Our company's contest team needs a piloted robot for next season: it drives on a carpeted arena, throws foamed plastic discs at the hit panels of other robots, and carries panels of its own. We build one a year. The team reworks it between rounds with hand tools, so damaged pieces must come off singly and discs must be reloaded by hand in the pit. The pilot sits away from the arena and sees only the robot's video. He has to keep aim while sidestepping.

The discs are 180 mm across, 20 mm thick and 25 g. I want at least 45 aboard, bursts of four a second, and hits at 4 m. It should do 3 m/s and cross carpet seams that stand 5 mm high. A round lasts 12 minutes. Plan on a 24 V system drawing 600 W on average. Keep it to 26 kg without discs, because two people lift it over the barrier, and inside 950 x 950 mm and 1,150 mm high. The organisers issue four hit panels (160 x 150 mm, one facing out at each corner), eight light bars 102 mm long, a health bar 370 mm long that must be seen above everything around it, and a scoring unit of 70 x 44 x 160 mm with a stop relay. That relay, or a person on either side, must be able to stop the driving and the throwing. The sponsor wants a sign of at least 320 x 290 mm at the back.

We have a small workshop with saws, drills, a lathe, a mill and printers. Outside we can use the usual firms for castings, mouldings, sheet work, machining, gears, springs, welding, coatings and circuit boards.

**Design reasoning**

## What a round asks of the robot

- **Energy:** 600 W x 0.2 h = 120 Wh.
- **Magazine:** 45 discs x 20 mm = 900 mm of stack. Fifty discs weigh 1.25 kg.
- **Grip:** I design for about 32 kg loaded. With an assumed grip of 0.6 on carpet, all four wheels together can push 32 x 9.81 x 0.6 = 188 N; 45-degree mecanum rollers pass only 188 x 0.71 = 133 N of it forward.
- **Shock on a wheel:** two wheels carry the robot and the load doubles, so about 310 N each.
- **Aim:** the base must turn and move sideways independently.

## Three stacks, each with its own launcher

A feed stroke must go out and back for every disc. At 120 mm and about 520 mm/s that takes 240 / 520 = 0.46 s, before any time for reversing.

| Choice | Option | Result |
|---|---|---|
| Stacks | one stack, one launcher | about 2 discs a second; half the target |
| | two stacks, two launchers | 4.3 a second only if the feed reverses in no time |
| | **three stacks, three launchers** | 6.5 a second in theory; 0.75 s is allowed per stroke |
| Throwing | two wheels, one each side | a disc leaves at rim speed but without spin, and motors double |
| | **one wheel and a fixed wall** | half the rim speed, but the disc rolls and spins |
| Base | two driven wheels and castors | cannot sidestep |
| | four steered wheels | four more motors |
| | **four mecanum wheels** | sideways travel from the four drive motors |

A launcher is about 335 mm wide, so three in a row would take 1,005 mm. I set the stacks 190 mm apart instead and stagger the decks: 385 mm high in the middle and 533 mm at the sides. The middle launch wheel then tucks under the left deck.

The side decks lean 28 degrees, outer edge up. This widens the gap between neighbouring discs from 10 to about 16 mm, and gravity lays each disc against its wall. The stacks hold 14, 23 and 13 discs.

There is no turret. The base aims by turning.

## Getting a disc out at 15 m/s

The wheel is 120 mm across. At 5,000 rpm its rim runs at 0.12 x π x 5,000 / 60 = 31 m/s, and the rolling disc leaves at half that at most. The gap between tyre and foam wall is 176.5 mm, so a disc is squeezed by 3.5 mm. Slots let the wall move in by 6 mm for tuning.

A disc takes ½ x 0.025 x 15.7² = 3.1 J of forward energy. The motor's rated 0.3 N m at 5,000 rpm is 157 W, so it replaces that in about 0.02 s. The wheel sits directly on the motor's shaft: no belt, and no third bearing to align. The price is an overhang of 41 mm from motor face to mid-tread. The motor is bought for 150 N of side load.

An acetal pusher on a 9 mm ball rail feeds the disc. I allow 20 N for it. On a pinion of 15 mm radius that is 0.3 N m, against 0.4 N m rated. The disc meets the tyre after about 63 mm, and the pusher can carry it to 107.5 mm. A spring leaf holds the waiting disc back with roughly 1 N; braking at 0.42 g asks only 0.025 x 4.1 = 0.10 N.

## Keeping four wheels on the carpet

Mecanum steering fails when a wheel lifts, so each wheel has a swing arm. Its pivot is 95 mm from the axle and its two springs are 195 mm from the pivot. They are compressed by 11 mm at about 1.3 N/mm, which gives 2 x 14.5 x 195 / 95 = 60 N at the wheel. The arm swings 4 degrees up and 2 down: 6.6 and 3.3 mm at the axle. Rubber buffers and collars end the travel.

Each gearmotor gives 3 N m rated. On a 152 mm wheel that is 39 N, or 158 N for four, above the 133 N of forward grip; more would only spin the wheels. At 470 rpm the robot runs at 0.152 x π x 470 / 60 = 3.7 m/s. The axle runs in a 6000 bearing on each side of the wheel, so these bearings, not the gearbox, carry the robot's weight.

## A frame that comes apart with hex keys

A welded frame would be lighter at the joints, but it could not be changed in the pit. I use 20 x 20 mm slotted profile. Through screws bear on its core, not on the thin lips. At the launcher arms the screw tips also enter drilled seats, so a joint cannot creep along its slot.

| Pieces | Material | Process | What it asks of the shape |
|---|---|---|---|
| Rails, posts, arms, guides | 6063-T6 profile | saw, drill, tap | straight lengths; mitres only at leaning decks |
| Uprights, lane walls, fences | 6063-T6 tube | saw, drill | straight cuts and drilled holes |
| Cheeks, launch plates | 6061-T6 plate | laser, then drill or bore | small holes and bearing seats cut after the outline |
| Hangers | 6061-T6 | mill | profile and bore from one side |
| Hubs, pivot bars, launch wheels | 6061-T6 | turn | fits reached in one chucking where possible |
| Axles | C45 steel | turn, mill flats | one stepped bar |
| Couplings, spindles, pinions | 7075-T6 | turn; hob the pinion | round blanks |
| Decks, top plate, shelves, hood guards | 5052-H32 sheet | laser, some bent | 2 to 4 mm, simple bends |
| Detents | 301 spring strip | laser, bend | wide bend radii |
| Launch tyres | natural rubber | mould on the wheel | grooves to key it |
| Pushers, racks | acetal | mill; cut teeth | flat pieces |
| Floor, sign | ABS sheet | laser | flat |
| Lane covers, lids, window | polycarbonate | rout | flat |
| Bumpers, hoods, case, funnels | PETG | print | a flat face to print on |
| Two circuit boards | FR4 | etch, reflow | screws through spacers or onto bosses |

For one robot a year, only the tyre justifies a mould.

## Power, stopping and leads

The 22.2 V, 7 Ah pack holds 155 Wh. With every driver at its limit the motors take 4 x 14 + 3 x 22 = 122 A, behind a 125 A fuse. Two stop buttons, one on each side, are in series with the scoring unit's relay. Opening the loop drops the contactor and tells all seven drivers to brake their motors. Logic stays alive, and the pilot must arm the robot again.

Motors, drivers, ball rails, bearings, cameras, radios and switchgear are bought. Leads run in clips along rails and posts and enter the case through grommets. Each drive motor's leads are tied to the motor and left slack toward the frame, so the arm can swing.

## Building and repairing it

1. Bolt the rails together, then add bumpers, floor, electrics and case.
2. Raise the posts, and hang the four drive corners, built on the bench.
3. Fit the middle arms with their launch motor, lower the finished deck onto them, and add wheel, hood and lid. Then do the same at each side, because the left deck covers the middle wheel; there the front arm brings the hood's guard with it, under the screws of the launch plate.
4. Add the front guides and the top plate.
5. Add corner panels, stop buttons, health bar, radio shelf and sign.

Three screws release a hood's lid, and three more free the launch wheel upward; the middle one has little room for this under the left deck. Discs drop in through the top plate.

## Check against the brief

| Target | Verdict |
|---|---|
| 45 discs | met: 50 |
| Four discs a second | to be tested; 6.5 without reversing time |
| Hits at 4 m | to be tested; depends on the disc's lift |
| 3 m/s, with sidestepping | met forward: 3.7 m/s at the motors' rated 24 V, about 3.5 at the pack's 22.2 V; sideways speed to be tested |
| 5 mm seams | met in steady driving: 6.6 mm of upward travel; hard braking can use up part of it at the leading wheels |
| 12 minutes at 600 W, 24 V system | met with a new pack: 120 of 155 Wh, or 77 % of its charge; an aged pack leaves little reserve |
| 26 kg without discs | **missed**: about 30.4 kg by estimate; 4.4 kg must come out of frame, decks and drive corners, and the loss of stiffness has to be worked out |
| 950 x 950 x 1,150 mm | met: 860 wide over the hood guards, 802 long, 1,065 high over the health bar |
| Issued equipment | partly met: all has mounts, and the health bar stands from 1,020 to 1,065 mm, above all else; 89 mm lower, the hoop would top it and a 12 mm hoop rod would stand in front of it; but its light strip faces forward, with only four small lamps at the back, and the organisers must say whether those four suffice from behind |
| Sign 320 x 290 mm | met: 362 x 328, of which 332 x 328 shows between the uprights |
| Stop from both sides and by relay | circuit provided; stopping time to be tested |
| Piloting by video, aim kept while sidestepping | pilot camera, video transmitter and gyro are aboard; the picture's delay and the hold on the aim are to be tested |
| Hand reloading, single-piece repair | reloading met; repair partly met: most joints are screwed, but a deck lifts out only after the top plate and front guides, and the middle one only after both side decks as well; may that stand, or must the decks be split into halves, at some cost in weight? |

Weak spots, all of them still open:

- The side hoods stand 16 mm outside the bumpers. A cracked hood bares a spinning wheel, and the bumpers lie 480 mm too low to keep another robot's upper parts off it. So a guard of bent sheet stands 20 mm outside each side hood, as high as the hood and 130 mm long, past the 103 mm that overhang the bumpers. If a robot of the same weight and grip leans on its upper edge, 97 mm above the foot, 188 N make 18.2 N m there. That is 137 MPa in a foot of 50 x 4 mm; the sheet yields near 160, and 3 mm would see 243. The foot sits at the guard's front end, so a push at the rear end twists it as well; that must be worked out before release, and the foot widened if it yields. What a ram at speed does to the guard is to be tested.
- The launch motors' bearings take the whole squeeze of the disc, which is not yet measured. Above 150 N, the wall needs softer foam, as its slots let it move only inward from here, or the spindle needs a bearing of its own.
- Braking is electric only. The drivers live on the rail that the contactor cuts, so it must be worked out whether they can keep their motors shorted to a standstill; if not, they need a supply from ahead of the contactor. Nothing mechanical pulls back a half-fed disc; the driver finishes that stroke after re-arming. Done at once, that could throw a disc at someone clearing it, so after re-arming the controller lets nothing feed or spin until the pilot orders a throw.
- The camera bar clears the most forward disc by about 4.7 mm in the middle magazine; in the leaning ones a disc pushed fully forward can just touch it and may hang there, so the bar's 10 mm spacers must become longer.
- Only the bearings' shields keep carpet fluff out. If a run on carpet shows fluff inside, sealed 6000 bearings of the same size must replace them.
- The rollers limit braking to 133 / (32 x 9.81) = 0.42 g, at which the centre of mass must lie below 275 / 0.42 = 655 mm, if it is midway between the axles. A better grip than the assumed 0.6 brakes harder, so this needs a tilt test on the arena's carpet, nose down and tail down, with full magazines and locked wheels. If it tips before it slides, the drivers must brake more gently, which lengthens the stop.

The saving in weight is not in the model below yet, and it holds up the release, as do the longer spacers and the sums still owed above; the tilt test needs the built robot and must come before its first drive; the decks and the health bar's rear lamps wait for an answer.

design.py (build123d, millimetres) builds the pieces and their assembly, and ends with product, the parts list, where each made piece names the folder of its shop programs. Its other words: bodies: what moves as one, the first standing still; joins: how the copies of a body hold; joints: a tree, each at 0 in the pose drawn; stops: copies that meet at the end of a range; couples: gears, screws, belts and cables; rolls: how it runs on the floor; springs: their two ends; cables: drawn only; order: each copy with the way it comes from, and how far; show: about six seconds of the product at work; along: threaded on before the wire is fixed; limbs: a latch, tab or flap that bends as part of its piece; yearly: how many are made in a year; spec: the ratings, loads, sizes and flows of such a product; drives: what moves each axis; tools: tool points with their payload. Part 1 of 4:

FILE: design.py
"""Disc-throwing contest robot: a mecanum base of T-slot profile with three magazines and three launchers."""

import math
from collections import defaultdict
from contextlib import contextmanager
from functools import cache

from build123d import *


X, Y, Z = Vector(1, 0, 0), Vector(0, 1, 0), Vector(0, 0, 1)
SIDES = (-1, 1)
UP = (Align.CENTER, Align.CENTER, Align.MIN)
DOWN = (Align.CENTER, Align.CENTER, Align.MAX)


def sin(degrees):
    return math.sin(math.radians(degrees))


def cos(degrees):
    return math.cos(math.radians(degrees))


def tan(degrees):
    return math.tan(math.radians(degrees))


def circle_of(diameter, count, start=0):
    return [(diameter / 2 * cos(start + 360 * k / count), diameter / 2 * sin(start + 360 * k / count)) for k in range(count)]


def corners(x, y):
    return [(a * x, b * y) for a in SIDES for b in SIDES]


# ---------------------------------------------------------------- sizes

# Threads, fits and stock
PITCH = {3: 0.5, 4: 0.7, 5: 0.8, 6: 1, 6.35: 1.27, 22: 1}
CLEAR = {2.9: 3.4, 3: 3.4, 4: 4.5, 5: 5.5, 6: 6.6, 6.35: 6.8}
CAP_SINK, CORE_SINK = 9.5, 9  # counterbores for an M5 cap screw, printed and drilled
TRIPOD = 6.35  # 1/4-20 UNC camera thread, ISO 1222
PILOT, TUBE_PILOT = 2.4, 2.3  # for 2.9 tapping screws, in plastic and in thin tube
SLIP = 0.03  # off a shaft that is pushed in by hand
JOURNAL_PRESS, BEARING_FLOAT = 0.004, 0.1  # on the seat of a bearing's inner ring (k5); its outer ring slides in an H7 bore, this much deeper than the ring
FLAT = {6: 0.5, 8: 1, 10: 1, 12: 1}  # depth of the flat for a set screw, by the shaft's diameter
WASHERS = {4: (9, 4.3, 0.8), 5: (10, 5.3, 1)}  # ISO 7089
LEAD_IN = 0.5
PRINT_PLAY = 0.4
SHEET, PLATE = 2, 3
BEND_R = 2

# Disc, as issued by the contest
DISC_D, DISC_H = 180, 20
DISC_GRAMS = 25

# 20 x 20 T-slot profile, slot 6, bore for M5
P = 20
HALF = P / 2
SLOT, LIP, SLOT_WIDE, SLOT_KNEE, CORE, BORE = 6, 1.2, 13.4, 2.3, 7.2, 4.2
END_TAP = 14
SINK_DEEP = HALF - CORE / 2  # a through bolt's head bears on the core, not on the lips
SEAT_D = 5.2  # a hole across the core takes the tip of a screw, and so fixes the place of a joint along the slot
BRACKET, BRACKET_WALL, BRACKET_HOLE = 30, 3, 18

# Chassis
RAIL_Z = 120
RAIL_LOW, RAIL_TOP = RAIL_Z - HALF, RAIL_Z + HALF
FRAME = 375  # middle to the centre line of the outer rails
INSIDE = FRAME - HALF
CROSS_Y = 180
BUMPER_WALL, BUMPER_END, BUMPER_SCREW, BUMPER_H = 8, 338, 349, 25
FLOOR_X = 195
FLOOR_TOP = RAIL_TOP + PLATE
FLOOR_SCREW_X = 186

# Drive corner: x out from the robot's middle, y from the axle toward the middle, z up from the axle
WHEEL_D, WHEEL_W, WHEEL_X, AXLE_Y = 152, 48, 288, 275
ROLLERS, ROLLER_D, ROLLER_L = 12, 20, 52
WHEEL_BORE, WHEEL_SCREWS = 22, circle_of(36, 4, 45)
HUB_FLANGE, HUB_BOSS, HUB_SPIGOT = (46, 6), (26, 18), 8
CHEEK_T, CHEEK_X = 12, (217, 336)  # the faces that look away from the wheel
CHEEK_H, TONGUE_H = 48, 10
ARM_L = AXLE_Y - CROSS_Y
SPRING_Y = AXLE_Y - FRAME
SWING = (-2, 4)  # down and up from the height at which the springs carry the robot
AXLE_BEARING, AXLE_RELIEF = (10, 26, 8), 22  # 6000, ISO 15
AXLE_D, AXLE_ENDS = 12, (198, 340)
CLIP_GROOVE, CLIP_X = (8, 1.05), CHEEK_X[1] + 0.1  # DIN 6799
COUPLING_D, COUPLING_L = 24, 32
COUPLING_SCREWS = (191, 207)
MOTOR_FACE_X, MOTOR_D, GEARBOX_L, CAN_L, ENCODER_L = 176, 42, 34, 66, 7
DRIVE_SHAFT, DRIVE_PILOT, DRIVE_SCREWS = (8, 20), 25, circle_of(35, 4, 45)  # face of a 42 mm planetary gearbox
CAGE = [(-22, -18), (-22, 18), (29, 0)]
CAGE_D, CAGE_L = 8, CHEEK_X[0] - MOTOR_FACE_X - PLATE
PIVOT_D, PIVOT_SPIGOT, PIVOT_END, PIVOT_LEAD_IN = 20, 10, 8, 0.3
PIVOT_WAIST, PIVOT_COLLAR, PIVOT_RAMP = 14, 9, 7
BUSH_D, BUSH_FLANGE, BUSH_PILOT = 14, (18, 2), 3
DOWEL, DOWEL_R, DOWEL_HOLES = (3, 12), 7.5, (2.99, 3.02)  # ISO 2338, tight in the pivot bar and sliding in the cheek
HANGER_T, END_PLAY = 10, 0.2
HANGER_H = RAIL_LOW - WHEEL_D / 2
HANGER_X = (CHEEK_X[0] - END_PLAY - HANGER_T / 2, CHEEK_X[1] + END_PLAY + HANGER_T / 2)
SPRING_D, SPRING_WIRE, SPRING_COILS, SPRING_FREE = 13, 1.1, 6.5, 40
SPRING_L = HANGER_H - TONGUE_H / 2
GUIDE_D, GUIDE_NECK, GUIDE_STEM, GUIDE_BORE = 10, 10, 7, 5.2
GUIDE_HOLE, GUIDE_SWEEP = 9, 0.5  # the hole lies a little toward the tongue's tip, which swings on an arc
GUIDE_L = SPRING_L + TONGUE_H + round((ARM_L - SPRING_Y) * tan(-SWING[0]))
DROOP_STOP, BUMP_STOP = (14, 4), (20, 14, 15)
BAND_X, BAND_SIZE, BAND_LOOP = 112, (3.6, 1.2), 7  # the cable tie round each drive motor

# Corner frames: s along the diagonal bar from the inner post, n outward
INNER_POST_X, STUB_POST_X = 220, 337
CORNER_POST_L, STUB_POST_L = 110, 90
DIAGONAL_Z = RAIL_TOP + CORNER_POST_L + HALF
DIAGONAL = math.hypot(FRAME - INNER_POST_X, FRAME - CROSS_Y)
DIAGONAL_OVER = 12
PANEL_POST_S, PANEL_POST_L = 30, 210
PANEL_S, PANEL_Z, PANEL_SIZE, PANEL_DEPTH = 124, 385, (160, 150), 18
PANEL_SCREWS = [(0, -40), (0, 40)]
LIGHT_Z, LIGHT_SIZE, LIGHT_SCREW = (269, 503), (102, 16, 24), 40
PANEL_BOARD_Z, PANEL_BOARD_SCREW = 478, 9
CARRIER_SCREWS = [(PANEL_POST_S, 320), (PANEL_POST_S, 450), (PANEL_S, DIAGONAL_Z)]
SHELF_Z, SHELF_DEPTH, SHELF_EAR, SHELF_SCREW = 163, 96, 27, 16
SHELF_SPAN = STUB_POST_X - INNER_POST_X
DRIVER_SIZE, DRIVER_AT, DRIVER_SCREW = (66, 50, 32), (24, 48), 18
STOP_AT, STOP_SCREW, STOP_D, STOP_TRAVEL = (338, 30), 24, 22, 4  # 22 mm panel hole, IEC 60947-5-1

# Magazines and tower
STACK_X, STACK_Y = 190, 50
GUIDE_X, GUIDE_Y = 72, 80  # the four posts round a stack
LEAN = 28
DISCS = {"left": 14, "middle": 23, "right": 13}
MIDDLE_DECK_Z = 385
SIDE_DECK = (STACK_X + DISC_H / 2 * sin(LEAN), 533)
MID_Y = STACK_Y - GUIDE_Y - P
TOWER_TOP = 913
TOP_SIZE, TOP_BACK, LOADING_D = (584, 224), 102, 182
SLEEVE_Z, SLEEVE_L, SLEEVE_WALL, SLEEVE_SCREW = 782, 120, 1.6, 7
MAST_X, MAST_TOP = 85, 1014
STRUT_FOOT_X, STRUT_U, STRUT_OVER = 350, 104, 52
GUSSET_GUIDE_Z, GUSSET_STRUT = (580, 591), (34, 45)  # its screws: heights on the guide, and along the strut from the arm
BRACE_SPAN, BRACE_SIZE, BRACE_END = 400, (15, 5), 8
CAMERA_BAR_Z, TIE_Z, TIE_T = 700, 640, 11
BAR_SPACER_D, BAR_SPACER_L = 16, 10
CAMERA_BAR_Y = STACK_Y + GUIDE_Y + P + BAR_SPACER_L
CAMERA_X, CAMERA_Y, CAMERA_SCREWS_X = {"pilot": 25, "aiming": -55}, 32, (-85, 45)
HOOP_X, HOOP_LEGS, HOOP_Z, HOOP_SIZE, ROD_D = 151, 98, 971, (152, 20, 49), 12
HEALTH_SIZE, HEALTH_Z = (370, 10, 45), 1020  # it starts where the hoop ends
CAP_Z, CAP_SCREWS_Z = 942, (954, 999)
HEALTH_ARM_T, HEALTH_ARM_TIP, HEALTH_SCREW_Z = 9, 5, 1046
HEALTH_Y = HALF + 2  # ahead of the masts' axes
HEALTH_SCREW_X = MAST_X - HALF - SLEEVE_WALL - HEALTH_ARM_T / 2
HEALTH_LAMPS = [(-82, 36), (-82, 13), (0, 20), (76, 39)]
LEVEL_Z, LEVEL_SIZE, LEVEL_SCREW, LEVEL_GRIP = 688, (28, 14, 9), 8, 5

# Launcher: u across toward the launch wheel, v forward, w up from the deck under the lowest disc
ARM_W = -PLATE - HALF
REAR_V, MID_V, FRONT_V = P - CROSS_Y - STACK_Y, MID_Y - STACK_Y, P + CROSS_Y - STACK_Y
REAR_ARM_U, MID_ARM_U, FRONT_ARM_U = (-146, 100), (-158, 116), (-112, 174)
FRONT_POST_U = 75
DECK_SCREWS, DECK_PINS = {REAR_V: (-52, 54), MID_V: (-52,)}, {MID_V: (54,), FRONT_V: (104,)}
LAUNCH_PINS = {MID_V: (22,), FRONT_V: (130, 162)}
MUZZLE_V, TAIL_V = 275, -284
LANE_H, LANE_HALF = 25, 90.5
FOAM_T, WALL_T, WALL_ADJUST = 5, 10, 6
WALL_U = -LANE_HALF - FOAM_T - WALL_T / 2
FENCE_U = 103  # a disc passes it with the wall set right in
WALL_START, WALL_SCREWS = 50, (70, 116, FRONT_V, 262)
NOSE_L, NOSE_RAMP, NOSE_PLUG = 20, 6.5, 12
FENCE_START, FENCE_BEVEL, FENCE_SCREWS = 192, 60, (210, 262)
FUNNEL_U, FUNNEL_SIZE, FUNNEL_RAMP, FUNNEL_SCREW = 91, (12, 44, 22), (6, 18), (6.5, 14)
FUNNEL_BEVEL = (5, 20)
COVER_START, COVER_CUT, COVER_WINDOW = 106, (80, 178), (44, 232, 70, 58)
DETENT_V, DETENT_SIZE, DETENT_R, DETENT_SCREWS = 160, (12, 0.5), 2, (7, 16)
DETENT_LEGS = (21, 51, 7)  # root, arm and tip
DETENT_SLOPE, DETENT_RAMP, DETENT_LIFT = 9, 40, 4.5  # degrees
DETENT_PASS = (14, 210)  # the travel of the disc before it meets the leaf, and until it has left it
FLY_AT, FLY_D, FLY_H, TYRE_T = (146, 95), 120, 20, 10
FLY_WEB, FLY_RIM, FLY_BORE, FLY_SCREWS = 3, 3, 14, circle_of(27, 3, 60)
FLY_GROOVE, FLY_GROOVES = (4, 1), (4, 12)  # they key the tyre on the rim
SPINDLE_FLANGE, SPINDLE_HUB, SPINDLE_CONE, SPINDLE_SCREW_W = (36, 7), (18, -21), (20, 3), -15.5
HOOD_R, HOOD_LEG, HOOD_WALL, HOOD_W = 82, 33, 2, (-28, 34)
HOOD_POST, HOOD_POST_R, HOOD_POST_ANGLES = (10, 6), 71, (-90, 0, 90)
LID_GAP = 3  # round the magazine's post
GUARD_T, GUARD_GAP, GUARD_BEND, GUARD_HALF, GUARD_FOOT = 4, 20, 6, 65, -26  # the gap lets the deck pass when it is lowered
GUARD_CUT, GUARD_ACCESS = [(-40, 28), (14, 28), (26, 14), (38, 6), (70, -80), (-40, -80)], 16  # round the motor, and for the nut under the hood's outer post
LAUNCH_PLATE_T = 8
LAUNCH_FACE_W = ARM_W - HALF - LAUNCH_PLATE_T
LAUNCH_MOTOR, LAUNCH_ENCODER, LAUNCH_LUG = (50, 42), (28, 16), (64, 8, 4)
LAUNCH_SHAFT, LAUNCH_PILOT, LAUNCH_SCREWS = (8, 30), 16, circle_of(30, 4, 45)
STROKE, THROW = 120, 900
HOME_GAP = 12.5  # behind a centred disc; the posts let a disc lie 5.3 further back in the level magazine, and 10.3 in the leaning ones
SLIDE_L, SLIDE_V, SLIDE_H, SLIDE_SCREWS = 175, -193.5, 10, (-80, 0, 80)  # MGN9 rail, holes at 20
CARRIAGE_V, CARRIAGE_SCREWS = -247, corners(7.5, 8)  # MGN9H carriage
CARRIAGE_TAP = 3
PUSHER_HALF, PUSHER_T, PUSHER_TAIL, PUSHER_NOSE = 44, 8, -268, 160
PUSHER_WINDOW = (-172, 108, 15)
BUFFER_AT, BUFFER_D, BUFFER_BORE, BUFFER_SLOT, STOP_PIN = (-26, -129), 12, 8, 14, (8.5, 16)
MODULE, PINION_TEETH, BACKLASH = 1, 30, 0.1
PINION_AT, PINION_W, PINION_FACE, PINION_HUB = (60, -142), 2.5, 7, (15, 9)
PINION_R = MODULE * PINION_TEETH / 2
PINION_TURN = math.floor(math.degrees(STROKE / PINION_R))
RACK_L, RACK_SIZE, RACK_V, RACK_SCREW, RACK_GAPS = 144, (10, 8), -196, (5.5, 60), 47
RACK_U = PINION_AT[0] - PINION_R
FEED_MOTOR, FEED_SHAFT, FEED_PILOT, FEED_SCREWS = (32, 58), (6, 20), 14, circle_of(26, 4, 45)
GANTRY_V, GANTRY_T, GANTRY_SCREWS, GANTRY_POST = -177, 10, (-53, 62), (-9, 1)
EYE_SIZE, EYE_W = 26, 43
HOME_AT = (-36, -262)

# Sponsor board and the shelf behind it
UPRIGHT, UPRIGHT_X, UPRIGHT_Z = 15, 173.5, (133, 658)
HOLDER_W, HOLDER_DEPTH, HOLDER_Z, HOLDER_SCREW, HOLDER_PINS = (36, 23), 22, (107, 170), 10, (143, 160)
HOLDER_GRIP = 15  # under the heads of its screws
UPRIGHT_ACCESS = 8.2  # the board's screws pass the outer wall and clamp the inner one
UPRIGHT_Y = -FRAME - HALF - HOLDER_DEPTH / 2
BOARD_SIZE, BOARD_Z, BOARD_SCREWS_Z = (362, 328), 330, (341, 646)
BOARD_Y = UPRIGHT_Y + UPRIGHT / 2
DESK_TOP, DESK_EAR = 659, 23
DESK_Y = (BOARD_Y + SHEET, -CROSS_Y - HALF)
SENDER_AT, SENDER_STUD = (-3, -340), (12, 15)
RECEIVER_AT, GYRO_AT = (103, -335), (-106, -335)
AERIAL_AT, AERIAL_LEAN = (14, 7), 35

# Electronics
CASE_AT, CASE_SIZE, CASE_WALL = (15, -368), (226, 110, 118), 1.6  # the middle of its open side
FACE_SIZE, LATCH_AT, SILL_SCREW = (214, 114), (91, 108), (99, 10)
CASE_SCREWS = [(-90, 85), (90, 85)]
BLOWER_AT, BLOWER_D, BLOWER_T, BLOWER_FOOT, BLOWER_EARS = (55, 66), 92, 32, 4, [(-38, -38), (38, 38)]
CONTROL_SIZE, CONTROL_Z, CONTROL_SCREWS, CONTROL_BOSS = (120, 70), 62, corners(55, 30), 8
COMPUTER_AT = (-10, 36)
GROMMET = (14, 18, 21)  # bore, hole and flange
CLAMP_WALL, CLAMP_W, CLAMP_REACH = 1.6, 10, 7
CLAMP_D = {"lead": 4.2, "loop": 5, "pair": 8, "bundle": 13}
CLAMP_Z = {"drive": 200, "main": 205, "video": 295, "trunk": 320, "launcher": 335, "panel": 375, "launch": 420}
MAST_CLAMPS_Z, GUIDE_CLAMPS_Z, RAIL_CLAMPS_X, CROSS_CLAMP_X, ARM_CLAMP_U = (420, 590, 760, 849), (640, 490), (120, 280), 232, -20
PCB_T, BOARD_CORNER = 1.6, 3
POWER_AT, POWER_SIZE, POWER_LIFT = (25, 85), (190, 140), 8
POWER_SCREWS = [*[(x, y) for x in (-90, 0, 90) for y in (-65, 65)], (-53, -5), (53, -5)]
BATTERY_AT, BATTERY_SIZE = (-138, -281), (58, 160, 46)
TRAY_WALL, TRAY_H, TRAY_EAR = 2, 12, (-40, 70)
STRAP_Y, STRAP_SIZE = (-42, 42), (20, 1.5)
FUSE_AT, SWITCH_AT, CONTACTOR_AT, CONVERTER_AT = (-150, -110), (170, -228), (0, -110), (160, 60)
SCORER_AT, SCORER_SIZE = (158, -110), (70, 44, 160)
UNIT_SCREW = 14  # half the pitch of the two screws under each bought unit
RACK_AT, STAND_SIZE, STAND_DRIVERS = (-137, 40), (70, 40, 150), (32, 78, 124)
LAUNCH_DRIVER = (84, 40, 22)

# Connectors of the two boards, from each board's middle
POWER_BRANCH_X = {"rear left": -72, "left": -48, "front left": -24, "middle": 0, "right": 24, "front right": 48, "rear right": 72}
TERMINALS, TERMINAL_HOLE = ("main", "contactor", "motors", "return"), 1.45
TERMINAL_PINS = [(2.54 * x, 2.54 * y) for x in range(-2, 3) for y in range(-2, 3)]  # of an M6 press-fit terminal
BRANCHES = {"drive": (14, 20), "launcher": (22, 25)}  # amperes: the driver's limit, and the fuse
POWER_OUT_Y, POWER_BUS_Y = 39, 53
POWER_PLUGS = {"return": (-36, -5), "motors": (-12, -5), "contactor": (12, -5), "main": (36, -5),
               "control": (-64, -61), "coil": (-14, -61), "stop": (14, -61), "scorer": (30, -61), "converter": (50, -50)}
CONTROL_PLUGS = {"gyro": (-42, 27), "bus": (-18, 27), "supply": (18, 27), "receiver": (42, 27), "video": (42, 12), "computer": (-42, 12)}

# Plugs on the bought units: the root of each and the way its lead leaves
PLUG_L = 8
PLUGS = {
    "Drive motor": {"power": ((-10, 0, -GEARBOX_L - CAN_L - ENCODER_L), -Z), "encoder": ((10, 0, -GEARBOX_L - CAN_L - ENCODER_L), -Z)},
    "Drive driver": {"supply": ((-22, 0, 32), Z), "bus": ((-22, 14, 32), Z), "power": ((-33, 6, 14), -X), "encoder": ((-33, -6, 14), -X)},
    "Launch motor": {"lead": ((0, 0, -LAUNCH_MOTOR[1] - LAUNCH_ENCODER[1]), -Z)},
    "Feed motor": {"lead": ((0, 0, -FEED_MOTOR[1]), -Z)},
    "Launcher driver": {"bus": ((42, 0, 11), X), "supply": ((30, 0, 22), Z), "launch": ((10, 0, 22), Z), "feed": ((-10, 0, 22), Z), "sensors": ((-30, 0, 22), Z)},
    "Disc sensor": {"lead": ((0, -13, 0), -Y)},
    "Home sensor": {"lead": ((0, -7, 4.5), -Y)},
    "Level sensor": {"lead": ((-14, 0, 4.5), -X)},
    "Hit panel": {"lead": ((-34, 0, 0), -Z)},
    "Light bar": {"lead": ((-49, 0, 7), -X)},
    "Panel board": {"upper": ((-36, 0, 5.6), Z), "panel": ((-22, 0, 5.6), Z), "lower": ((22, 0, 5.6), Z), "trunk": ((36, 0, 5.6), Z)},
    "Health bar": {"lead": ((28, 0, 26), -Y)},
    "Stop button": {"in": ((5, 0, -34), -Z), "out": ((-5, 0, -34), -Z)},
    "Battery": {"plus": ((-12, 80, 28), Y), "minus": ((12, 80, 28), Y)},
    "Main fuse": {"in": ((0, -28, 12), -Y), "out": ((0, 28, 12), Y)},
    "Main switch": {"in": ((-10, 22, 20), Y), "out": ((10, 22, 20), Y)},
    "Contactor": {"in": ((12, 0, 52), Z), "out": ((-12, 0, 52), Z), "coil": ((0, 20, 14), Y)},
    "Converter": {"in": ((0, -30, 10), -Y), "out": ((0, 30, 10), Y)},
    "Scoring unit": {"rear left": ((-24, -11, 160), Z), "rear right": ((24, -11, 160), Z), "front left": ((-24, 11, 160), Z), "front right": ((24, 11, 160), Z),
                     "health": ((0, 0, 160), Z), "supply": ((0, 22, 60), Y)},
    "Computer": {"camera": ((-32, 0, 28), Z), "control": ((-12, 0, 28), Z), "blower": ((32, 0, 28), Z)},
    "Blower": {"lead": ((0, 46, 10), Y)},
    "Video sender": {"video": ((37, 0, 30), X), "supply": ((28, 0, 64), X)},
    "Receiver": {"supply": ((-18, 0, 48), Z), "data": ((4, 0, 48), Z)},
    "Gyro": {"lead": ((0, 0, 12), Z)},
    "Pilot camera": {"lead": ((0, 0, 44), Z)},
    "Aiming camera": {"lead": ((0, 0, 25), Z)},
}


def deck_u(x, w=ARM_W):
    """Where an upright at x meets a side launcher, w above its deck."""
    return (x - SIDE_DECK[0] + w * sin(LEAN)) / cos(LEAN)


def deck_x(u, w=ARM_W):
    return SIDE_DECK[0] + u * cos(LEAN) - w * sin(LEAN)


def deck_z(x, w=ARM_W):
    return SIDE_DECK[1] + (x - SIDE_DECK[0]) * tan(LEAN) + w / cos(LEAN)


POST_X = {"middle": GUIDE_X, "inner": STACK_X - GUIDE_X, "outer": STACK_X + GUIDE_X}
FRONT_POST_X = deck_x(FRONT_POST_U)
REAR_GUIDE_Z = {"middle": RAIL_LOW, "inner": round(deck_z(POST_X["inner"])) - 14, "outer": round(deck_z(POST_X["outer"])) - 14}
FRONT_GUIDE_Z = {"middle": MIDDLE_DECK_Z + LANE_H, "inner": round(deck_z(POST_X["inner"], LANE_H)), "outer": round(deck_z(POST_X["outer"], FLY_H + 5))}
STRUT_RUN = Vector(deck_x(STRUT_U) - STRUT_FOOT_X, 0, deck_z(deck_x(STRUT_U)) - RAIL_Z)
STRUT_FOOT = Vector(STRUT_FOOT_X, MID_Y + P, RAIL_Z)
BRACE_RUN = Vector(0, CROSS_Y - MID_Y, math.sqrt(BRACE_SPAN ** 2 - (CROSS_Y - MID_Y) ** 2))
ROD_X = [HOOP_X + side * HOOP_LEGS / 2 for side in SIDES]
ROD_L = HOOP_Z - CAMERA_BAR_Z - HALF


# ---------------------------------------------------------------- features that many pieces share

def block(x, y, z, mode=Mode.ADD):
    """A box between two values on each axis."""
    with Locations((sum(x) / 2, sum(y) / 2, sum(z) / 2)):
        Box(abs(x[1] - x[0]), abs(y[1] - y[0]), abs(z[1] - z[0]), mode=mode)


def bosses(points, way, d, length, mode=Mode.ADD):
    with Locations(*[Plane(Vector(point), z_dir=way) for point in points]):
        Cylinder(d / 2, length, align=UP, mode=mode)


def holes(points, way, d, depth):
    bosses(points, way, d, depth, Mode.SUBTRACT)


def tapped(points, way, d, depth):
    """Blind threads, with the tap drill running three pitches deeper."""
    holes(points, way, d, depth)
    holes(points, way, d - PITCH[d], depth + 3 * PITCH[d])


def at_z(points, z):
    return [(x, y, z) for x, y in points]


def shifted(points, by):
    return [(x + by[0], y + by[1]) for x, y in points]


def rounded(points, radius, mode=Mode.ADD):
    """A polygon with every corner rounded, in the open sketch."""
    face = Face(Wire.make_polygon([Vector(point) for point in points]))
    face = face.fillet_2d(radius, face.vertices())
    add(face if face.normal_at().Z > 0 else -face, mode=mode)


def punch(points, d):
    with Locations(*points):
        Circle(d / 2, mode=Mode.SUBTRACT)


def revolved(section):
    """The solid that a half section of (radius, z) points sweeps round Z."""
    with BuildPart() as part:
        with BuildSketch(Plane.XZ):
            with BuildLine():
                Polyline(section, close=True)
            make_face()
        revolve(axis=Axis.Z)
    return part.part


def sleeve(d, bore, length, edge=LEAD_IN):
    return revolved([(bore / 2, 0), (d / 2 - edge, 0), (d / 2, edge), (d / 2, length - edge), (d / 2 - edge, length), (bore / 2, length)])


def ears(centres, width, y, z, out, rise, reach):
    """Tabs bent up (rise 1) or down (-1) from the edge y of a sheet whose outer face lies at z; out is the way the edge looks."""
    with BuildSketch(mode=Mode.PRIVATE) as section:
        Circle(BEND_R + SHEET)
        Circle(BEND_R, mode=Mode.SUBTRACT)
        with Locations((out * 5, -rise * 5)):
            Rectangle(10, 10, mode=Mode.INTERSECT)
        with Locations((out * (BEND_R + SHEET / 2), rise * (reach - BEND_R - SHEET) / 2)):
            Rectangle(SHEET, reach - BEND_R - SHEET)
    for x in centres:
        extrude(Plane((x - width / 2, y, z + rise * (BEND_R + SHEET)), x_dir=Y, z_dir=X) * section.sketch, amount=width, dir=X)


# ---------------------------------------------------------------- T-slot frame

@cache
def profile_section():
    groove = [(SLOT / 2, HALF + 1), (SLOT / 2, HALF - LIP), (SLOT_WIDE / 2, HALF - LIP), (SLOT_WIDE / 2, HALF - SLOT_KNEE),
              (SLOT_WIDE / 2 - HALF + SLOT_KNEE + CORE / 2, CORE / 2)]
    with BuildSketch() as section:
        RectangleRounded(P, P, 1)
        with PolarLocations(0, 4):
            Polygon(*groove[::-1], *[(-x, y) for x, y in groove], align=None, mode=Mode.SUBTRACT)
        Circle(BORE / 2, mode=Mode.SUBTRACT)
    return section.sketch


def cut_list(length, front=(), back=(), side=(), seats=(), side_seats=(), taps=(), mitre=(0, 0)):
    """A length of profile along z: bolt holes counterbored from +x (front), -x (back) or -y (side), seats along x or y (side), tapped ends, mitres about y."""
    return {"length": length, "bolts": [(way, z) for way, row in ((X, front), (-X, back), (-Y, side)) for z in row],
            "seats": [(way, z) for way, row in ((X, seats), (Y, side_seats)) for z in row], "taps": list(taps), "mitre": mitre}


HANGER_BOLTS = [INSIDE + side * x for side in SIDES for x in HANGER_X]
LEVEL_ARM_Z = MIDDLE_DECK_Z + ARM_W
ARM_PINS = {v: (*DECK_PINS[v], *LAUNCH_PINS[v]) for v in (MID_V, FRONT_V)}
RAILS = {
    "End rail": cut_list(2 * FRAME + P),
    "Side rail": cut_list(2 * INSIDE, front=[INSIDE + y for y in (-CROSS_Y, MID_Y, CROSS_Y)]),
    "Rear cross rail": cut_list(2 * INSIDE, front=HANGER_BOLTS, back=[INSIDE + side * MAST_X for side in SIDES], taps=("start", "end")),
    "Front cross rail": cut_list(2 * INSIDE, front=HANGER_BOLTS, back=[INSIDE + x for x in (-FRONT_POST_X, -FRONT_POST_U, FRONT_POST_X)], taps=("start", "end")),
    "Middle rail": cut_list(2 * INSIDE, side_seats=[INSIDE + side * GUIDE_X for side in SIDES], taps=("start", "end")),
    "Corner post": cut_list(CORNER_POST_L, taps=("end",)),
    "Stub post": cut_list(STUB_POST_L),
    "Diagonal bar": cut_list(round(DIAGONAL) + 2 * DIAGONAL_OVER, front=[DIAGONAL_OVER, DIAGONAL_OVER + DIAGONAL], back=[DIAGONAL_OVER + PANEL_POST_S]),
    "Panel post": cut_list(PANEL_POST_L, taps=("start",)),
    "Mast": cut_list(MAST_TOP - RAIL_TOP, front=[z - RAIL_TOP for z in (LEVEL_ARM_Z, deck_z(MAST_X))], taps=("start",)),
    "Tower post": cut_list(TOWER_TOP - RAIL_LOW, front=[HALF], seats=[z - RAIL_LOW for z in (LEVEL_ARM_Z, deck_z(GUIDE_X))], taps=("end",)),
    **{f"{which.title()} rear guide": cut_list(TOWER_TOP - REAR_GUIDE_Z[which], side_seats=[deck_z(POST_X[which]) - REAR_GUIDE_Z[which]], taps=("end",)) for which in ("inner", "outer")},
    **{f"{which.title()} front guide": cut_list(TOWER_TOP - foot, side_seats=[CAMERA_BAR_Z - foot], taps=("end",), mitre=(0 if which == "middle" else LEAN, 0)) for which, foot in FRONT_GUIDE_Z.items()},
    "Side front post": cut_list(round(deck_z(FRONT_POST_X, -PLATE - 1)) - RAIL_TOP, side_seats=[deck_z(FRONT_POST_X) - RAIL_TOP], taps=("start",), mitre=(0, LEAN)),
    "Middle front post": cut_list(MIDDLE_DECK_Z - PLATE - 1 - RAIL_TOP, side_seats=[LEVEL_ARM_Z - RAIL_TOP], taps=("start",)),
    "Strut": cut_list(round(STRUT_RUN.length) + HALF + STRUT_OVER, front=[HALF], seats=[HALF + STRUT_RUN.length]),
    "Rear arm": cut_list(REAR_ARM_U[1] - REAR_ARM_U[0], seats=[deck_u(MAST_X) - REAR_ARM_U[0]]),
    "Middle arm": cut_list(MID_ARM_U[1] - MID_ARM_U[0], front=[u - MID_ARM_U[0] for u in (*map(deck_u, POST_X.values()), STRUT_U)], side_seats=[u - MID_ARM_U[0] for u in ARM_PINS[MID_V]]),
    "Front arm": cut_list(FRONT_ARM_U[1] - FRONT_ARM_U[0], front=[FRONT_POST_U - FRONT_ARM_U[0]], side_seats=[u - FRONT_ARM_U[0] for u in ARM_PINS[FRONT_V]]),
    "Mast bar": cut_list(2 * MAST_X + P, seats=[HALF, HALF + 2 * MAST_X]),
    "Tower bar": cut_list(2 * GUIDE_X + P, front=[HALF, HALF + 2 * GUIDE_X], side_seats=[HALF + GUIDE_X + u for u in ARM_PINS[MID_V]]),
    "Camera bar": cut_list(2 * POST_X["outer"] + P, front=[POST_X["outer"] + HALF + side * x for side in SIDES for x in POST_X.values()],
                           side=[POST_X["outer"] + HALF + x for x in ROD_X]),
}


def profile(length, bolts, seats, taps, mitre):
    with BuildPart() as part:
        extrude(profile_section().moved(Pos(0, 0, -P)), amount=length + 2 * P)
        split(bisect_by=Plane((0, 0, 0), z_dir=(-sin(mitre[0]), 0, cos(mitre[0]))), keep=Keep.TOP)
        split(bisect_by=Plane((0, 0, length), z_dir=(-sin(mitre[1]), 0, cos(mitre[1]))), keep=Keep.BOTTOM)
        for way, z in bolts:
            holes([way * HALF + Z * z], -way, CLEAR[5], P)
            holes([way * HALF + Z * z], -way, CORE_SINK, SINK_DEEP)
        for way, z in seats:
            holes([way * HALF + Z * z], -way, SEAT_D, P)
        if "start" in taps:
            holes([(0, 0, 0)], Z, 5, END_TAP)
        if "end" in taps:
            holes([(0, 0, length)], -Z, 5, END_TAP)
    return part.part


def make_end_rail():
    return profile(**RAILS["End rail"])


def make_side_rail():
    return profile(**RAILS["Side rail"])


def make_rear_cross_rail():
    return profile(**RAILS["Rear cross rail"])


def make_front_cross_rail():
    return profile(**RAILS["Front cross rail"])


def make_middle_rail():
    return profile(**RAILS["Middle rail"])


def make_corner_post():
    return profile(**RAILS["Corner post"])


def make_stub_post():
    return profile(**RAILS["Stub post"])


def make_diagonal_bar():
    return profile(**RAILS["Diagonal bar"])


def make_panel_post():
    return profile(**RAILS["Panel post"])


def make_mast():
    return profile(**RAILS["Mast"])


def make_tower_post():
    return profile(**RAILS["Tower post"])


def make_inner_rear_guide():
    return profile(**RAILS["Inner rear guide"])


def make_outer_rear_guide():
    return profile(**RAILS["Outer rear guide"])


def make_middle_front_guide():
    return profile(**RAILS["Middle front guide"])


def make_inner_front_guide():
    return profile(**RAILS["Inner front guide"])


def make_outer_front_guide():
    return profile(**RAILS["Outer front guide"])


def make_side_front_post():
    return profile(**RAILS["Side front post"])


def make_middle_front_post():
    return profile(**RAILS["Middle front post"])


def make_strut():
    return profile(**RAILS["Strut"])


def make_rear_arm():
    return profile(**RAILS["Rear arm"])


def make_middle_arm():
    return profile(**RAILS["Middle arm"])


def make_front_arm():
    return profile(**RAILS["Front arm"])


def make_mast_bar():
    return profile(**RAILS["Mast bar"])


def make_tower_bar():
    return profile(**RAILS["Tower bar"])


def make_camera_bar():
    return profile(**RAILS["Camera bar"])


# ---------------------------------------------------------------- chassis

def make_bumper():
    """Round the corner of the rails, whose centre lines meet at the origin; it stands on z = 0."""
    outer, end = HALF + BUMPER_WALL, BUMPER_END - FRAME
    screw, height = BUMPER_SCREW - FRAME, PLATE + HALF
    with BuildPart() as part:
        with BuildSketch() as plan:
            Polygon((outer, end), (outer, outer), (end, outer), (end, HALF), (HALF, HALF), (HALF, end), align=None)
            fillet(plan.vertices().sort_by(Axis((0, 0, 0), (1, 1, 0)))[-1], 12)
        extrude(amount=BUMPER_H)
        block((-HALF, HALF), (-HALF, HALF), (0, PLATE))
        holes([(0, 0, 0)], Z, CLEAR[5], PLATE)
        for point, way in (((screw, outer, height), -Y), ((outer, screw, height), -X)):
            holes([point], way, CLEAR[5], BUMPER_WALL)
            holes([point], way, 10.4, BUMPER_WALL - PLATE)
    return part.part


FLOOR_SCREWS = [(side * FLOOR_SCREW_X, y) for side in SIDES for y in (-FRAME, MID_Y, CROSS_Y)]
FLOOR_WINDOWS = [((0, -12), (100, 44)), ((140, -12), (84, 44)), ((-137, -8), (84, 44)), ((-130, 125), (96, 66)), *[((x, y), (72, 48)) for x in (-20, 70) for y in (46, 116)],
                 ((-75, -110), (76, 80)), ((72, -110), (70, 80)), ((15, -222), (200, 44)), ((156, 132), (54, 60)), ((15, -288), (150, 44)),
                 ((-52, -340), (56, 36)), ((78, -340), (80, 36)), ((160, -318), (46, 70))]
UNIT_SCREWS = [(-UNIT_SCREW, 0), (UNIT_SCREW, 0)]
TRAY_SCREWS = [(TRAY_EAR[0], side * TRAY_EAR[1]) for side in SIDES]
STAND_SCREWS = [(side * 25, 26) for side in SIDES]
COMPUTER_SCREWS = shifted(UNIT_SCREWS, COMPUTER_AT)
STRAP_X = BATTERY_SIZE[0] / 2 + PRINT_PLAY + TRAY_WALL


def make_floor():
    """Carries the electrics on the four rear rails; the posts pass through it."""
    with BuildPart() as part:
        with BuildSketch():
            rounded([(-FLOOR_X, -FRAME - HALF), (FLOOR_X, -FRAME - HALF), (FLOOR_X, CROSS_Y + HALF), (-FLOOR_X, CROSS_Y + HALF)], 4)
            with Locations(*[(side * (MAST_X - BRACKET / 2), -CROSS_Y) for side in SIDES]):
                RectangleRounded(P + BRACKET + 4, P + 4, 2, mode=Mode.SUBTRACT)
            with Locations(*[(side * GUIDE_X, MID_Y + P) for side in SIDES]):
                RectangleRounded(P + 4, P + 4, 2, mode=Mode.SUBTRACT)
            with Locations((-FRONT_POST_U, CROSS_Y + 4)):
                RectangleRounded(P + 4, P + 12, 2, mode=Mode.SUBTRACT)
            for spot, size in FLOOR_WINDOWS:
                with Locations(spot):
                    RectangleRounded(*size, 10, mode=Mode.SUBTRACT)
            with Locations(*shifted([(side * (STRAP_X + 1), y) for side in SIDES for y in STRAP_Y], BATTERY_AT)):
                Rectangle(4, STRAP_SIZE[0] + PRINT_PLAY, mode=Mode.SUBTRACT)
            punch(FLOOR_SCREWS, CLEAR[5])
            punch([*[point for at in (FUSE_AT, SWITCH_AT, CONTACTOR_AT, CONVERTER_AT, SCORER_AT) for point in shifted(UNIT_SCREWS, at)],
                   *shifted(TRAY_SCREWS, BATTERY_AT), *shifted(STAND_SCREWS, RACK_AT), *shifted(CASE_SCREWS, CASE_AT)], CLEAR[4])
            punch([*shifted(POWER_SCREWS, POWER_AT), *shifted(COMPUTER_SCREWS, CASE_AT)], CLEAR[3])
        extrude(amount=PLATE)
    return part.part


def make_stop_plate():
    """The button stands at the origin, the side rail toward +x."""
    rail = FRAME - STOP_AT[0]
    with BuildPart() as part:
        with BuildSketch():
            rounded([(-22, -22), (rail + HALF, -STOP_SCREW - 14), (rail + HALF, STOP_SCREW + 14), (-22, 22)], 5)
            punch([(0, 0)], STOP_D + 0.4)
            punch([(rail, side * STOP_SCREW) for side in SIDES], CLEAR[5])
        extrude(amount=PLATE)
    return part.part


def make_brace():
    """Triangulates the tower fore and aft; its lower hole is at the origin."""
    width, thick = BRACE_SIZE
    with BuildPart() as part:
        block((-BRACE_END, BRACE_SPAN + BRACE_END), (-width / 2, width / 2), (0, thick))
        holes([(0, 0, 0), (BRACE_SPAN, 0, 0)], Z, CLEAR[5], thick)
    return part.part


GUSSET_SCREWS = {"outer": [(POST_X["outer"], z) for z in GUSSET_GUIDE_Z],
                 "strut": [(point.X, point.Z) for point in (STRUT_FOOT + STRUT_RUN + STRUT_RUN.normalized() * along for along in GUSSET_STRUT)]}


def make_gusset():
    """Ties the strut's head to the outer rear guide; x counts from the robot's middle, and y is the height above the floor."""
    (guide, low), (_, high) = GUSSET_SCREWS["outer"]
    (near, foot), (far, head) = GUSSET_SCREWS["strut"]
    with BuildPart() as part:
        with BuildSketch():
            rounded([(guide - HALF, low - 6), (guide + 8, low - 6), (near + HALF, foot - 12), (far + HALF, head + 7), (far - HALF, head + 7), (guide - HALF, high + 6)], 2)
            punch([point for row in GUSSET_SCREWS.values() for point in row], CLEAR[4])
        extrude(amount=SHEET)
    return part.part


# ---------------------------------------------------------------- drive corner

CHEEK_SLOTS = [((58, 0), (46, 12), 0), ((-23.5, 0), (22, 12), 90)]


def make_cheek():
    """One side of a swing arm: the axle at the origin, the pivot toward +x, the bearing's seat opening upward."""
    tip = SPRING_Y - BUMP_STOP[0] / 2 - 4
    edge = [(tip, TONGUE_H / 2), (-40, TONGUE_H / 2), (-28, CHEEK_H / 2), (2, CHEEK_H / 2), (28, 10), (ARM_L + 11, 10)]
    with BuildPart() as part:
        with BuildSketch():
            rounded([*[(x, -y) for x, y in edge], *edge[::-1]], 4.5)
            for spot, size, turn in CHEEK_SLOTS:
                with Locations(spot):
                    SlotOverall(*size, rotation=turn, mode=Mode.SUBTRACT)
        extrude(amount=-CHEEK_T)
        holes([(0, 0, 0)], -Z, AXLE_BEARING[1], AXLE_BEARING[2] + BEARING_FLOAT)
        holes([(0, 0, 0)], -Z, AXLE_RELIEF, CHEEK_T)
        holes([(ARM_L, 0, 0)], -Z, PIVOT_SPIGOT, CHEEK_T)
        mouths = part.edges().filter_by(GeomType.CIRCLE).group_by(Axis.Z)[-1].filter_by(lambda edge: edge.is_closed)
        chamfer(mouths, PIVOT_LEAD_IN)
        holes([(ARM_L - DOWEL_R, 0, 0)], -Z, DOWEL_HOLES[1], CHEEK_T)
        holes(at_z(CAGE, 0), -Z, 4, CHEEK_T)
        holes([(SPRING_Y - GUIDE_SWEEP, -TONGUE_H / 2, -CHEEK_T / 2)], Y, GUIDE_HOLE, TONGUE_H)
    return part.part


def make_hanger():
    """The pivot at the origin, the face that bears under the cross rail toward +x."""
    with BuildPart() as part:
        with BuildSketch():
            Circle(HALF)
            Rectangle(HANGER_H, P, align=(Align.MIN, Align.CENTER))
            Circle(BUSH_D / 2, mode=Mode.SUBTRACT)
        extrude(amount=-HANGER_T)
        chamfer(part.edges().filter_by(lambda edge: edge.is_closed).sort_by(Axis.Z)[-1], LEAD_IN)
        tapped([(HANGER_H, 0, -HANGER_T / 2)], -X, 5, END_TAP)
    return part.part


PIVOT_L = CHEEK_X[1] - CHEEK_X[0] - 2 * CHEEK_T
PIVOT_TAP, DOWEL_DEEP = 18, DOWEL[1] / 2 + 1


def make_pivot_bar():
    """Ties the two cheeks, and a dowel in each shoulder keeps them from twisting on it."""
    spigot, shoulder = (PIVOT_SPIGOT - SLIP) / 2, PIVOT_L / 2
    tip, collar = shoulder + PIVOT_END, shoulder - PIVOT_COLLAR
    end = [(0, tip), (spigot - LEAD_IN, tip), (spigot, tip - LEAD_IN), (spigot, shoulder), (PIVOT_D / 2, shoulder), (PIVOT_D / 2, collar), (PIVOT_WAIST / 2, collar - PIVOT_RAMP)]
    with BuildPart() as part:
        add(revolved([*[(r, -z) for r, z in end], *end[::-1]]))
        for side in SIDES:
            tapped([(0, 0, side * tip)], Z * -side, 6, PIVOT_TAP)
            holes([(DOWEL_R, 0, side * shoulder)], Z * -side, DOWEL_HOLES[0], DOWEL_DEEP)
    return part.part


BUSH_L = HANGER_T + 2 * END_PLAY
BUSH_PLAY, BUSH_BORE, BUSH_EDGE = 0.06, 6.2, 0.2


def make_pivot_bush():
    """Its pilot stands in the cheek's bore, and its shoulder is screwed on the cheek at z = 0 with 6 N m; the hanger turns on it."""
    pilot, barrel, top = (PIVOT_SPIGOT - SLIP) / 2, (BUSH_D - BUSH_PLAY) / 2, BUSH_L + BUSH_FLANGE[1]
    return revolved([(BUSH_BORE / 2, -BUSH_PILOT), (pilot - PIVOT_LEAD_IN, -BUSH_PILOT), (pilot, PIVOT_LEAD_IN - BUSH_PILOT), (pilot, 0), (barrel - BUSH_EDGE, 0), (barrel, BUSH_EDGE),
                     (barrel, BUSH_L), (BUSH_FLANGE[0] / 2, BUSH_L), (BUSH_FLANGE[0] / 2, top), (BUSH_BORE / 2, top)])


AXLE_SEATS = (CHEEK_X[0] + AXLE_BEARING[2], CHEEK_X[1] - AXLE_BEARING[2])
HUB_FACE_X = WHEEL_X - WHEEL_W / 2
HUB_SCREW = HUB_FLANGE[1] + HUB_BOSS[1] / 2
AXLE_FLATS = [(z, d / 2 - FLAT[d]) for z, d in ((COUPLING_SCREWS[1], AXLE_BEARING[0]), (HUB_FACE_X - HUB_SCREW, AXLE_D))]
FLAT_L = 10


def make_axle():
    """z counts from the robot's middle plane."""
    seat, nose, body, groove = (AXLE_BEARING[0] + JOURNAL_PRESS) / 2, (AXLE_BEARING[0] - SLIP) / 2, (AXLE_D - SLIP) / 2, CLIP_GROOVE[0] / 2
    start, end = AXLE_ENDS
    with BuildPart() as part:
        add(revolved([(0, start), (nose - LEAD_IN, start), (nose, start + LEAD_IN), (nose, CHEEK_X[0] - 1), (seat, CHEEK_X[0]),
                      (seat, AXLE_SEATS[0]), (body, AXLE_SEATS[0]), (body, AXLE_SEATS[1]), (seat, AXLE_SEATS[1]), (seat, CLIP_X), (groove, CLIP_X),
                      (groove, CLIP_X + CLIP_GROOVE[1]), (seat, CLIP_X + CLIP_GROOVE[1]), (seat, end - LEAD_IN), (seat - LEAD_IN, end), (0, end)]))
        for z, height in AXLE_FLATS:
            block((height, AXLE_D), (-AXLE_D, AXLE_D), (z - FLAT_L / 2, z + FLAT_L / 2), Mode.SUBTRACT)
    return part.part


def make_wheel_hub():
    """The flange bears on the wheel at z = 0."""
    bore, spigot, back = AXLE_D / 2, (WHEEL_BORE - 2 * SLIP) / 2, -HUB_FLANGE[1] - HUB_BOSS[1]
    with BuildPart() as part:
        add(revolved([(bore + LEAD_IN, back), (HUB_BOSS[0] / 2 - LEAD_IN, back), (HUB_BOSS[0] / 2, back + LEAD_IN), (HUB_BOSS[0] / 2, -HUB_FLANGE[1]),
                      (HUB_FLANGE[0] / 2, -HUB_FLANGE[1]), (HUB_FLANGE[0] / 2, 0), (spigot, 0), (spigot, HUB_SPIGOT - LEAD_IN), (spigot - LEAD_IN, HUB_SPIGOT),
                      (bore + LEAD_IN, HUB_SPIGOT), (bore, HUB_SPIGOT - LEAD_IN), (bore, back + LEAD_IN)]))
        holes(at_z(WHEEL_SCREWS, 0), -Z, CLEAR[4], HUB_FLANGE[1])
        holes([(0, 0, -HUB_SCREW)], X, 6, HUB_BOSS[0])
    return part.part


COUPLING_NOSE = (14, 1)
COUPLING_SOCKET = CHEEK_X[0] - AXLE_ENDS[0] + 1


def make_coupling():
    """Its nose bears on the inner ring of the axle's bearing at z = 0."""
    outer, wide, narrow = COUPLING_D / 2, AXLE_BEARING[0] / 2, DRIVE_SHAFT[0] / 2
    with BuildPart() as part:
        add(revolved([(wide + LEAD_IN, 0), (COUPLING_NOSE[0] / 2, 0), (COUPLING_NOSE[0] / 2, -COUPLING_NOSE[1]), (outer, -COUPLING_NOSE[1]), (outer, LEAD_IN - COUPLING_L),
                      (outer - LEAD_IN, -COUPLING_L), (narrow + LEAD_IN, -COUPLING_L), (narrow, LEAD_IN - COUPLING_L), (narrow, -COUPLING_SOCKET), (wide, -COUPLING_SOCKET), (wide, -LEAD_IN)]))
        holes([(0, 0, x - CHEEK_X[0]) for x in COUPLING_SCREWS], X, 6, COUPLING_D)
    return part.part


def make_drive_plate():
    with BuildPart() as part:
        with BuildSketch():
            rounded([(-29, -25), (16, -25), (37, -8), (37, 8), (16, 25), (-29, 25)], 6)
            punch([(0, 0)], DRIVE_PILOT + 0.3)
            punch(CAGE, CLEAR[4])
            punch(DRIVE_SCREWS, CLEAR[4] - 0.2)
        extrude(amount=PLATE)
    return part.part


def make_cage_spacer():
    return sleeve(CAGE_D, CLEAR[4], CAGE_L)


def make_spring_guide():
    """Hangs under the end rail at z = 0; its neck centres the spring, and its stem passes through the arm's tongue."""
    stem = GUIDE_STEM / 2
    return revolved([(GUIDE_BORE / 2, 0), (GUIDE_D / 2, 0), (GUIDE_D / 2, -GUIDE_NECK), (stem, -GUIDE_NECK), (stem, 0.3 - GUIDE_L), (stem - 0.3, -GUIDE_L), (GUIDE_BORE / 2, -GUIDE_L)])


def make_droop_stop():
    """Screwed on the end of the spring guide; the arm's tongue lands on it when the wheel hangs."""
    return sleeve(DROOP_STOP[0], CLEAR[5], DROOP_STOP[1])


def make_suspension_spring():
    with BuildPart() as part:
        Cylinder(SPRING_D / 2, SPRING_L, align=UP)
        Cylinder(SPRING_D / 2 - SPRING_WIRE, SPRING_L, align=UP, mode=Mode.SUBTRACT)
    return part.part


def make_driver_shelf():
    """Its two ears bear on the posts at y = 0, and it reaches over the wheel."""
    half, edge = SHELF_SPAN / 2 + HALF, BEND_R + SHEET
    with BuildPart() as part:
        with BuildSketch() as plan:
            Polygon((-half, edge), (half, edge), (half, SHELF_DEPTH), (-half, SHELF_DEPTH), align=None)
            fillet(plan.vertices().group_by(Axis.Y)[-1], 10)
            with Locations((0, SHELF_DEPTH / 2)), GridLocations(2 * DRIVER_AT[0], 0, 3, 1):
                SlotOverall(64, 26, rotation=90, mode=Mode.SUBTRACT)
            punch([(side * DRIVER_AT[0], DRIVER_AT[1] + way * DRIVER_SCREW) for side in SIDES for way in SIDES], CLEAR[3])
        extrude(amount=SHEET)
        ears([side * SHELF_SPAN / 2 for side in SIDES], P, edge, 0, -1, 1, SHELF_EAR)
        holes([(side * SHELF_SPAN / 2, 0, SHELF_SCREW) for side in SIDES], Y, CLEAR[5], SHEET)
    return part.part

def make_panel_carrier():
    """x runs along the diagonal bar and y is the height above the floor."""
    inner, outer, spine = PANEL_POST_S - HALF, PANEL_S + LIGHT_SIZE[0] / 2 - 4, 16
    low, high = [(z - LIGHT_SIZE[1] / 2, z + LIGHT_SIZE[1] / 2) for z in LIGHT_Z]
    knee, foot = PANEL_S - LIGHT_SIZE[0] / 2, DIAGONAL_Z - HALF
    with BuildPart() as part:
        with BuildSketch():
            rounded([(inner, 300), (knee, low[0]), (PANEL_S - spine, low[0]), (PANEL_S - spine, foot), (PANEL_S + spine, foot), (PANEL_S + spine, low[0]), (outer, low[0]),
                     (outer, low[1]), (PANEL_S + spine, low[1]), (PANEL_S + spine, high[0]), (outer, high[0]), (outer, high[1]), (knee, high[1]), (inner, 472)], 3)
            rounded([(inner + P, 304), (knee + 5, low[1]), (PANEL_S - spine, low[1]), (PANEL_S - spine, high[0]), (knee + 5, high[0]), (inner + P, 468)], 4, Mode.SUBTRACT)
            with Locations((PANEL_S, PANEL_Z)):
                SlotOverall(62, 14, rotation=90, mode=Mode.SUBTRACT)
            with Locations((PANEL_S, (low[1] + PANEL_Z + PANEL_SCREWS[0][1]) / 2 - 3)):
                SlotOverall(54, 14, rotation=90, mode=Mode.SUBTRACT)
            punch(CARRIER_SCREWS, CLEAR[5])
            punch(shifted(PANEL_SCREWS, (PANEL_S, PANEL_Z)), CLEAR[4])
            punch([(PANEL_S + side * LIGHT_SCREW, z) for side in SIDES for z in LIGHT_Z], CLEAR[3])
            punch([(PANEL_S + side * PANEL_BOARD_SCREW, PANEL_BOARD_Z) for side in SIDES], CLEAR[3])
        extrude(amount=PLATE)
    return part.part


# ---------------------------------------------------------------- launcher

WALL_SLOTS = [(WALL_U + WALL_ADJUST / 2, v) for v in WALL_SCREWS]
FENCE_HOLES = [(FENCE_U, v) for v in FENCE_SCREWS]
FUNNEL_HOLES = {side: [(side * (FUNNEL_U + FUNNEL_SCREW[0]), way * FUNNEL_SCREW[1]) for way in SIDES] for side in SIDES}
DETENT_HOLES = [(0, DETENT_V + v) for v in DETENT_SCREWS]
HOOD_POSTS = [(HOOD_POST_R * cos(angle), HOOD_POST_R * sin(angle)) for angle in HOOD_POST_ANGLES]
SLIDE_HOLES = [(0, SLIDE_V + v) for v in SLIDE_SCREWS]
DECK_EDGE, FENCE_EDGE = WALL_U - WALL_T / 2 - 2, FENCE_U + WALL_T / 2 + 2


def make_deck():
    """x is u and y is v."""
    lobe, neck, skid = HOOD_R - HOOD_WALL - 2, GUIDE_X - HALF - 2, 7
    back, front = FLY_AT[1] - lobe, FLY_AT[1] + lobe
    with BuildPart() as part:
        with BuildSketch():
            rounded([(-46, TAIL_V), (12, TAIL_V), (12, -244), (63, -220), (63, -198), (90, -188), (90, -162), (80, -124), (neck, -92), (neck, -64), (94, -41), (103, -22), (103, 8), (FENCE_EDGE, back), (FLY_AT[0] + 8, back),
                     (FLY_AT[0] + 8, front), (FENCE_EDGE, front), (FENCE_EDGE, MUZZLE_V), (DECK_EDGE, MUZZLE_V), (DECK_EDGE, -32), (-neck, -64), (-neck, -222)], 4)
            with Locations((FLY_AT[0] + 10, FLY_AT[1])):
                Rectangle(20, 2 * lobe + 2, mode=Mode.SUBTRACT)
            with Locations(FLY_AT):
                Circle(lobe)
                Circle(FLY_D / 2 + 2.5, mode=Mode.SUBTRACT)
            for side in SIDES:
                rounded([(side * skid, -88), (side * 46, -88), (side * 46, -58), (side * 83, -33), (side * 83, 56), (side * skid, 56)], 8, Mode.SUBTRACT)
                rounded([(side * skid, 66), (side * 77 - 6, 66), (side * 77 - 6, FRONT_V - 6), (side * skid, FRONT_V - 6)], 8, Mode.SUBTRACT)
                rounded([(side * skid, FRONT_V + 6), (side * 86 + 3, FRONT_V + 6), (side * 86 + 3, MUZZLE_V - 10), (side * skid, MUZZLE_V - 10)], 8, Mode.SUBTRACT)
            rounded([(-44, -246), (-10, -246), (-10, -140), (-44, -140)], 6, Mode.SUBTRACT)
            rounded([(10, -230), (40, -216), (40, -112), (10, -112)], 6, Mode.SUBTRACT)
            with Locations(*WALL_SLOTS):
                SlotCenterToCenter(WALL_ADJUST, CLEAR[4], mode=Mode.SUBTRACT)
            punch([PINION_AT], FEED_PILOT + 0.3)
            punch([(u, v) for rows in (DECK_SCREWS, DECK_PINS) for v, row in rows.items() for u in row], CLEAR[5])
            punch([*FENCE_HOLES, BUFFER_AT, *shifted(HOOD_POSTS, FLY_AT)], CLEAR[4])
            punch([*shifted(FEED_SCREWS, PINION_AT), *[(u, GANTRY_V) for u in GANTRY_SCREWS], *FUNNEL_HOLES[-1], *FUNNEL_HOLES[1], HOME_AT], CLEAR[3])
            punch(SLIDE_HOLES, 3)
        extrude(amount=PLATE)
    return part.part


def make_lane_cover():
    """Keeps the disc from climbing out, and carries the detent; the screw that holds the deck down passes it in a notch."""
    cut, corner = COVER_CUT
    with BuildPart() as part:
        with BuildSketch():
            rounded([(DECK_EDGE, COVER_START), (cut, COVER_START), (cut, corner), (FENCE_EDGE, corner), (FENCE_EDGE, MUZZLE_V), (DECK_EDGE, MUZZLE_V)], 5)
            with Locations(*WALL_SLOTS[1::2]):
                SlotCenterToCenter(WALL_ADJUST, CLEAR[4], mode=Mode.SUBTRACT)
            with Locations((DECK_EDGE, FRONT_V)):
                SlotCenterToCenter(2 * (WALL_U + WALL_ADJUST - DECK_EDGE), WASHERS[4][0] + 2, mode=Mode.SUBTRACT)
            with Locations(*[(side * COVER_WINDOW[0], COVER_WINDOW[1]) for side in SIDES]):
                RectangleRounded(*COVER_WINDOW[2:], 10, mode=Mode.SUBTRACT)
            punch(FENCE_HOLES, CLEAR[4])
            punch(DETENT_HOLES, CLEAR[3])
        extrude(amount=SHEET)
    return part.part


def make_detent():
    """A leaf that holds the lowest disc back from the wheel with 1 to 2 N; x runs from its root toward the magazine."""
    (width, thick), (root, arm, tip) = DETENT_SIZE, DETENT_LEGS
    radius = DETENT_R + thick / 2
    with BuildPart() as part:
        with BuildSketch(Plane.XZ):
            with BuildLine():
                foot = Line((-root, thick / 2), (0, thick / 2))
                knee = JernArc(foot @ 1, foot % 1, radius, -DETENT_SLOPE)
                leg = PolarLine(knee @ 1, arm, -DETENT_SLOPE)
                nose = JernArc(leg @ 1, leg % 1, radius, DETENT_SLOPE + DETENT_RAMP)
                PolarLine(nose @ 1, tip, DETENT_RAMP)
            trace(line_width=thick)
        extrude(amount=width / 2, both=True)
        holes([(-x, 0, 0) for x in DETENT_SCREWS], Z, CLEAR[3], thick)
    return part.part


TUBE_WALL = 1.5
NOSE_H = LANE_H - 2 * TUBE_WALL - PRINT_PLAY


def box_tube(width, height, length):
    with BuildPart() as part:
        with BuildSketch():
            Rectangle(width, height)
            Rectangle(width - 2 * TUBE_WALL, height - 2 * TUBE_WALL, mode=Mode.SUBTRACT)
        extrude(amount=length)
    return part.part


def make_lane_wall():
    """The disc rolls along its foam."""
    with BuildPart() as part:
        add(box_tube(LANE_H, WALL_T, MUZZLE_V - WALL_START))
        holes([(-LANE_H / 2, 0, v - WALL_START) for v in WALL_SCREWS], X, CLEAR[4], LANE_H)
    return part.part
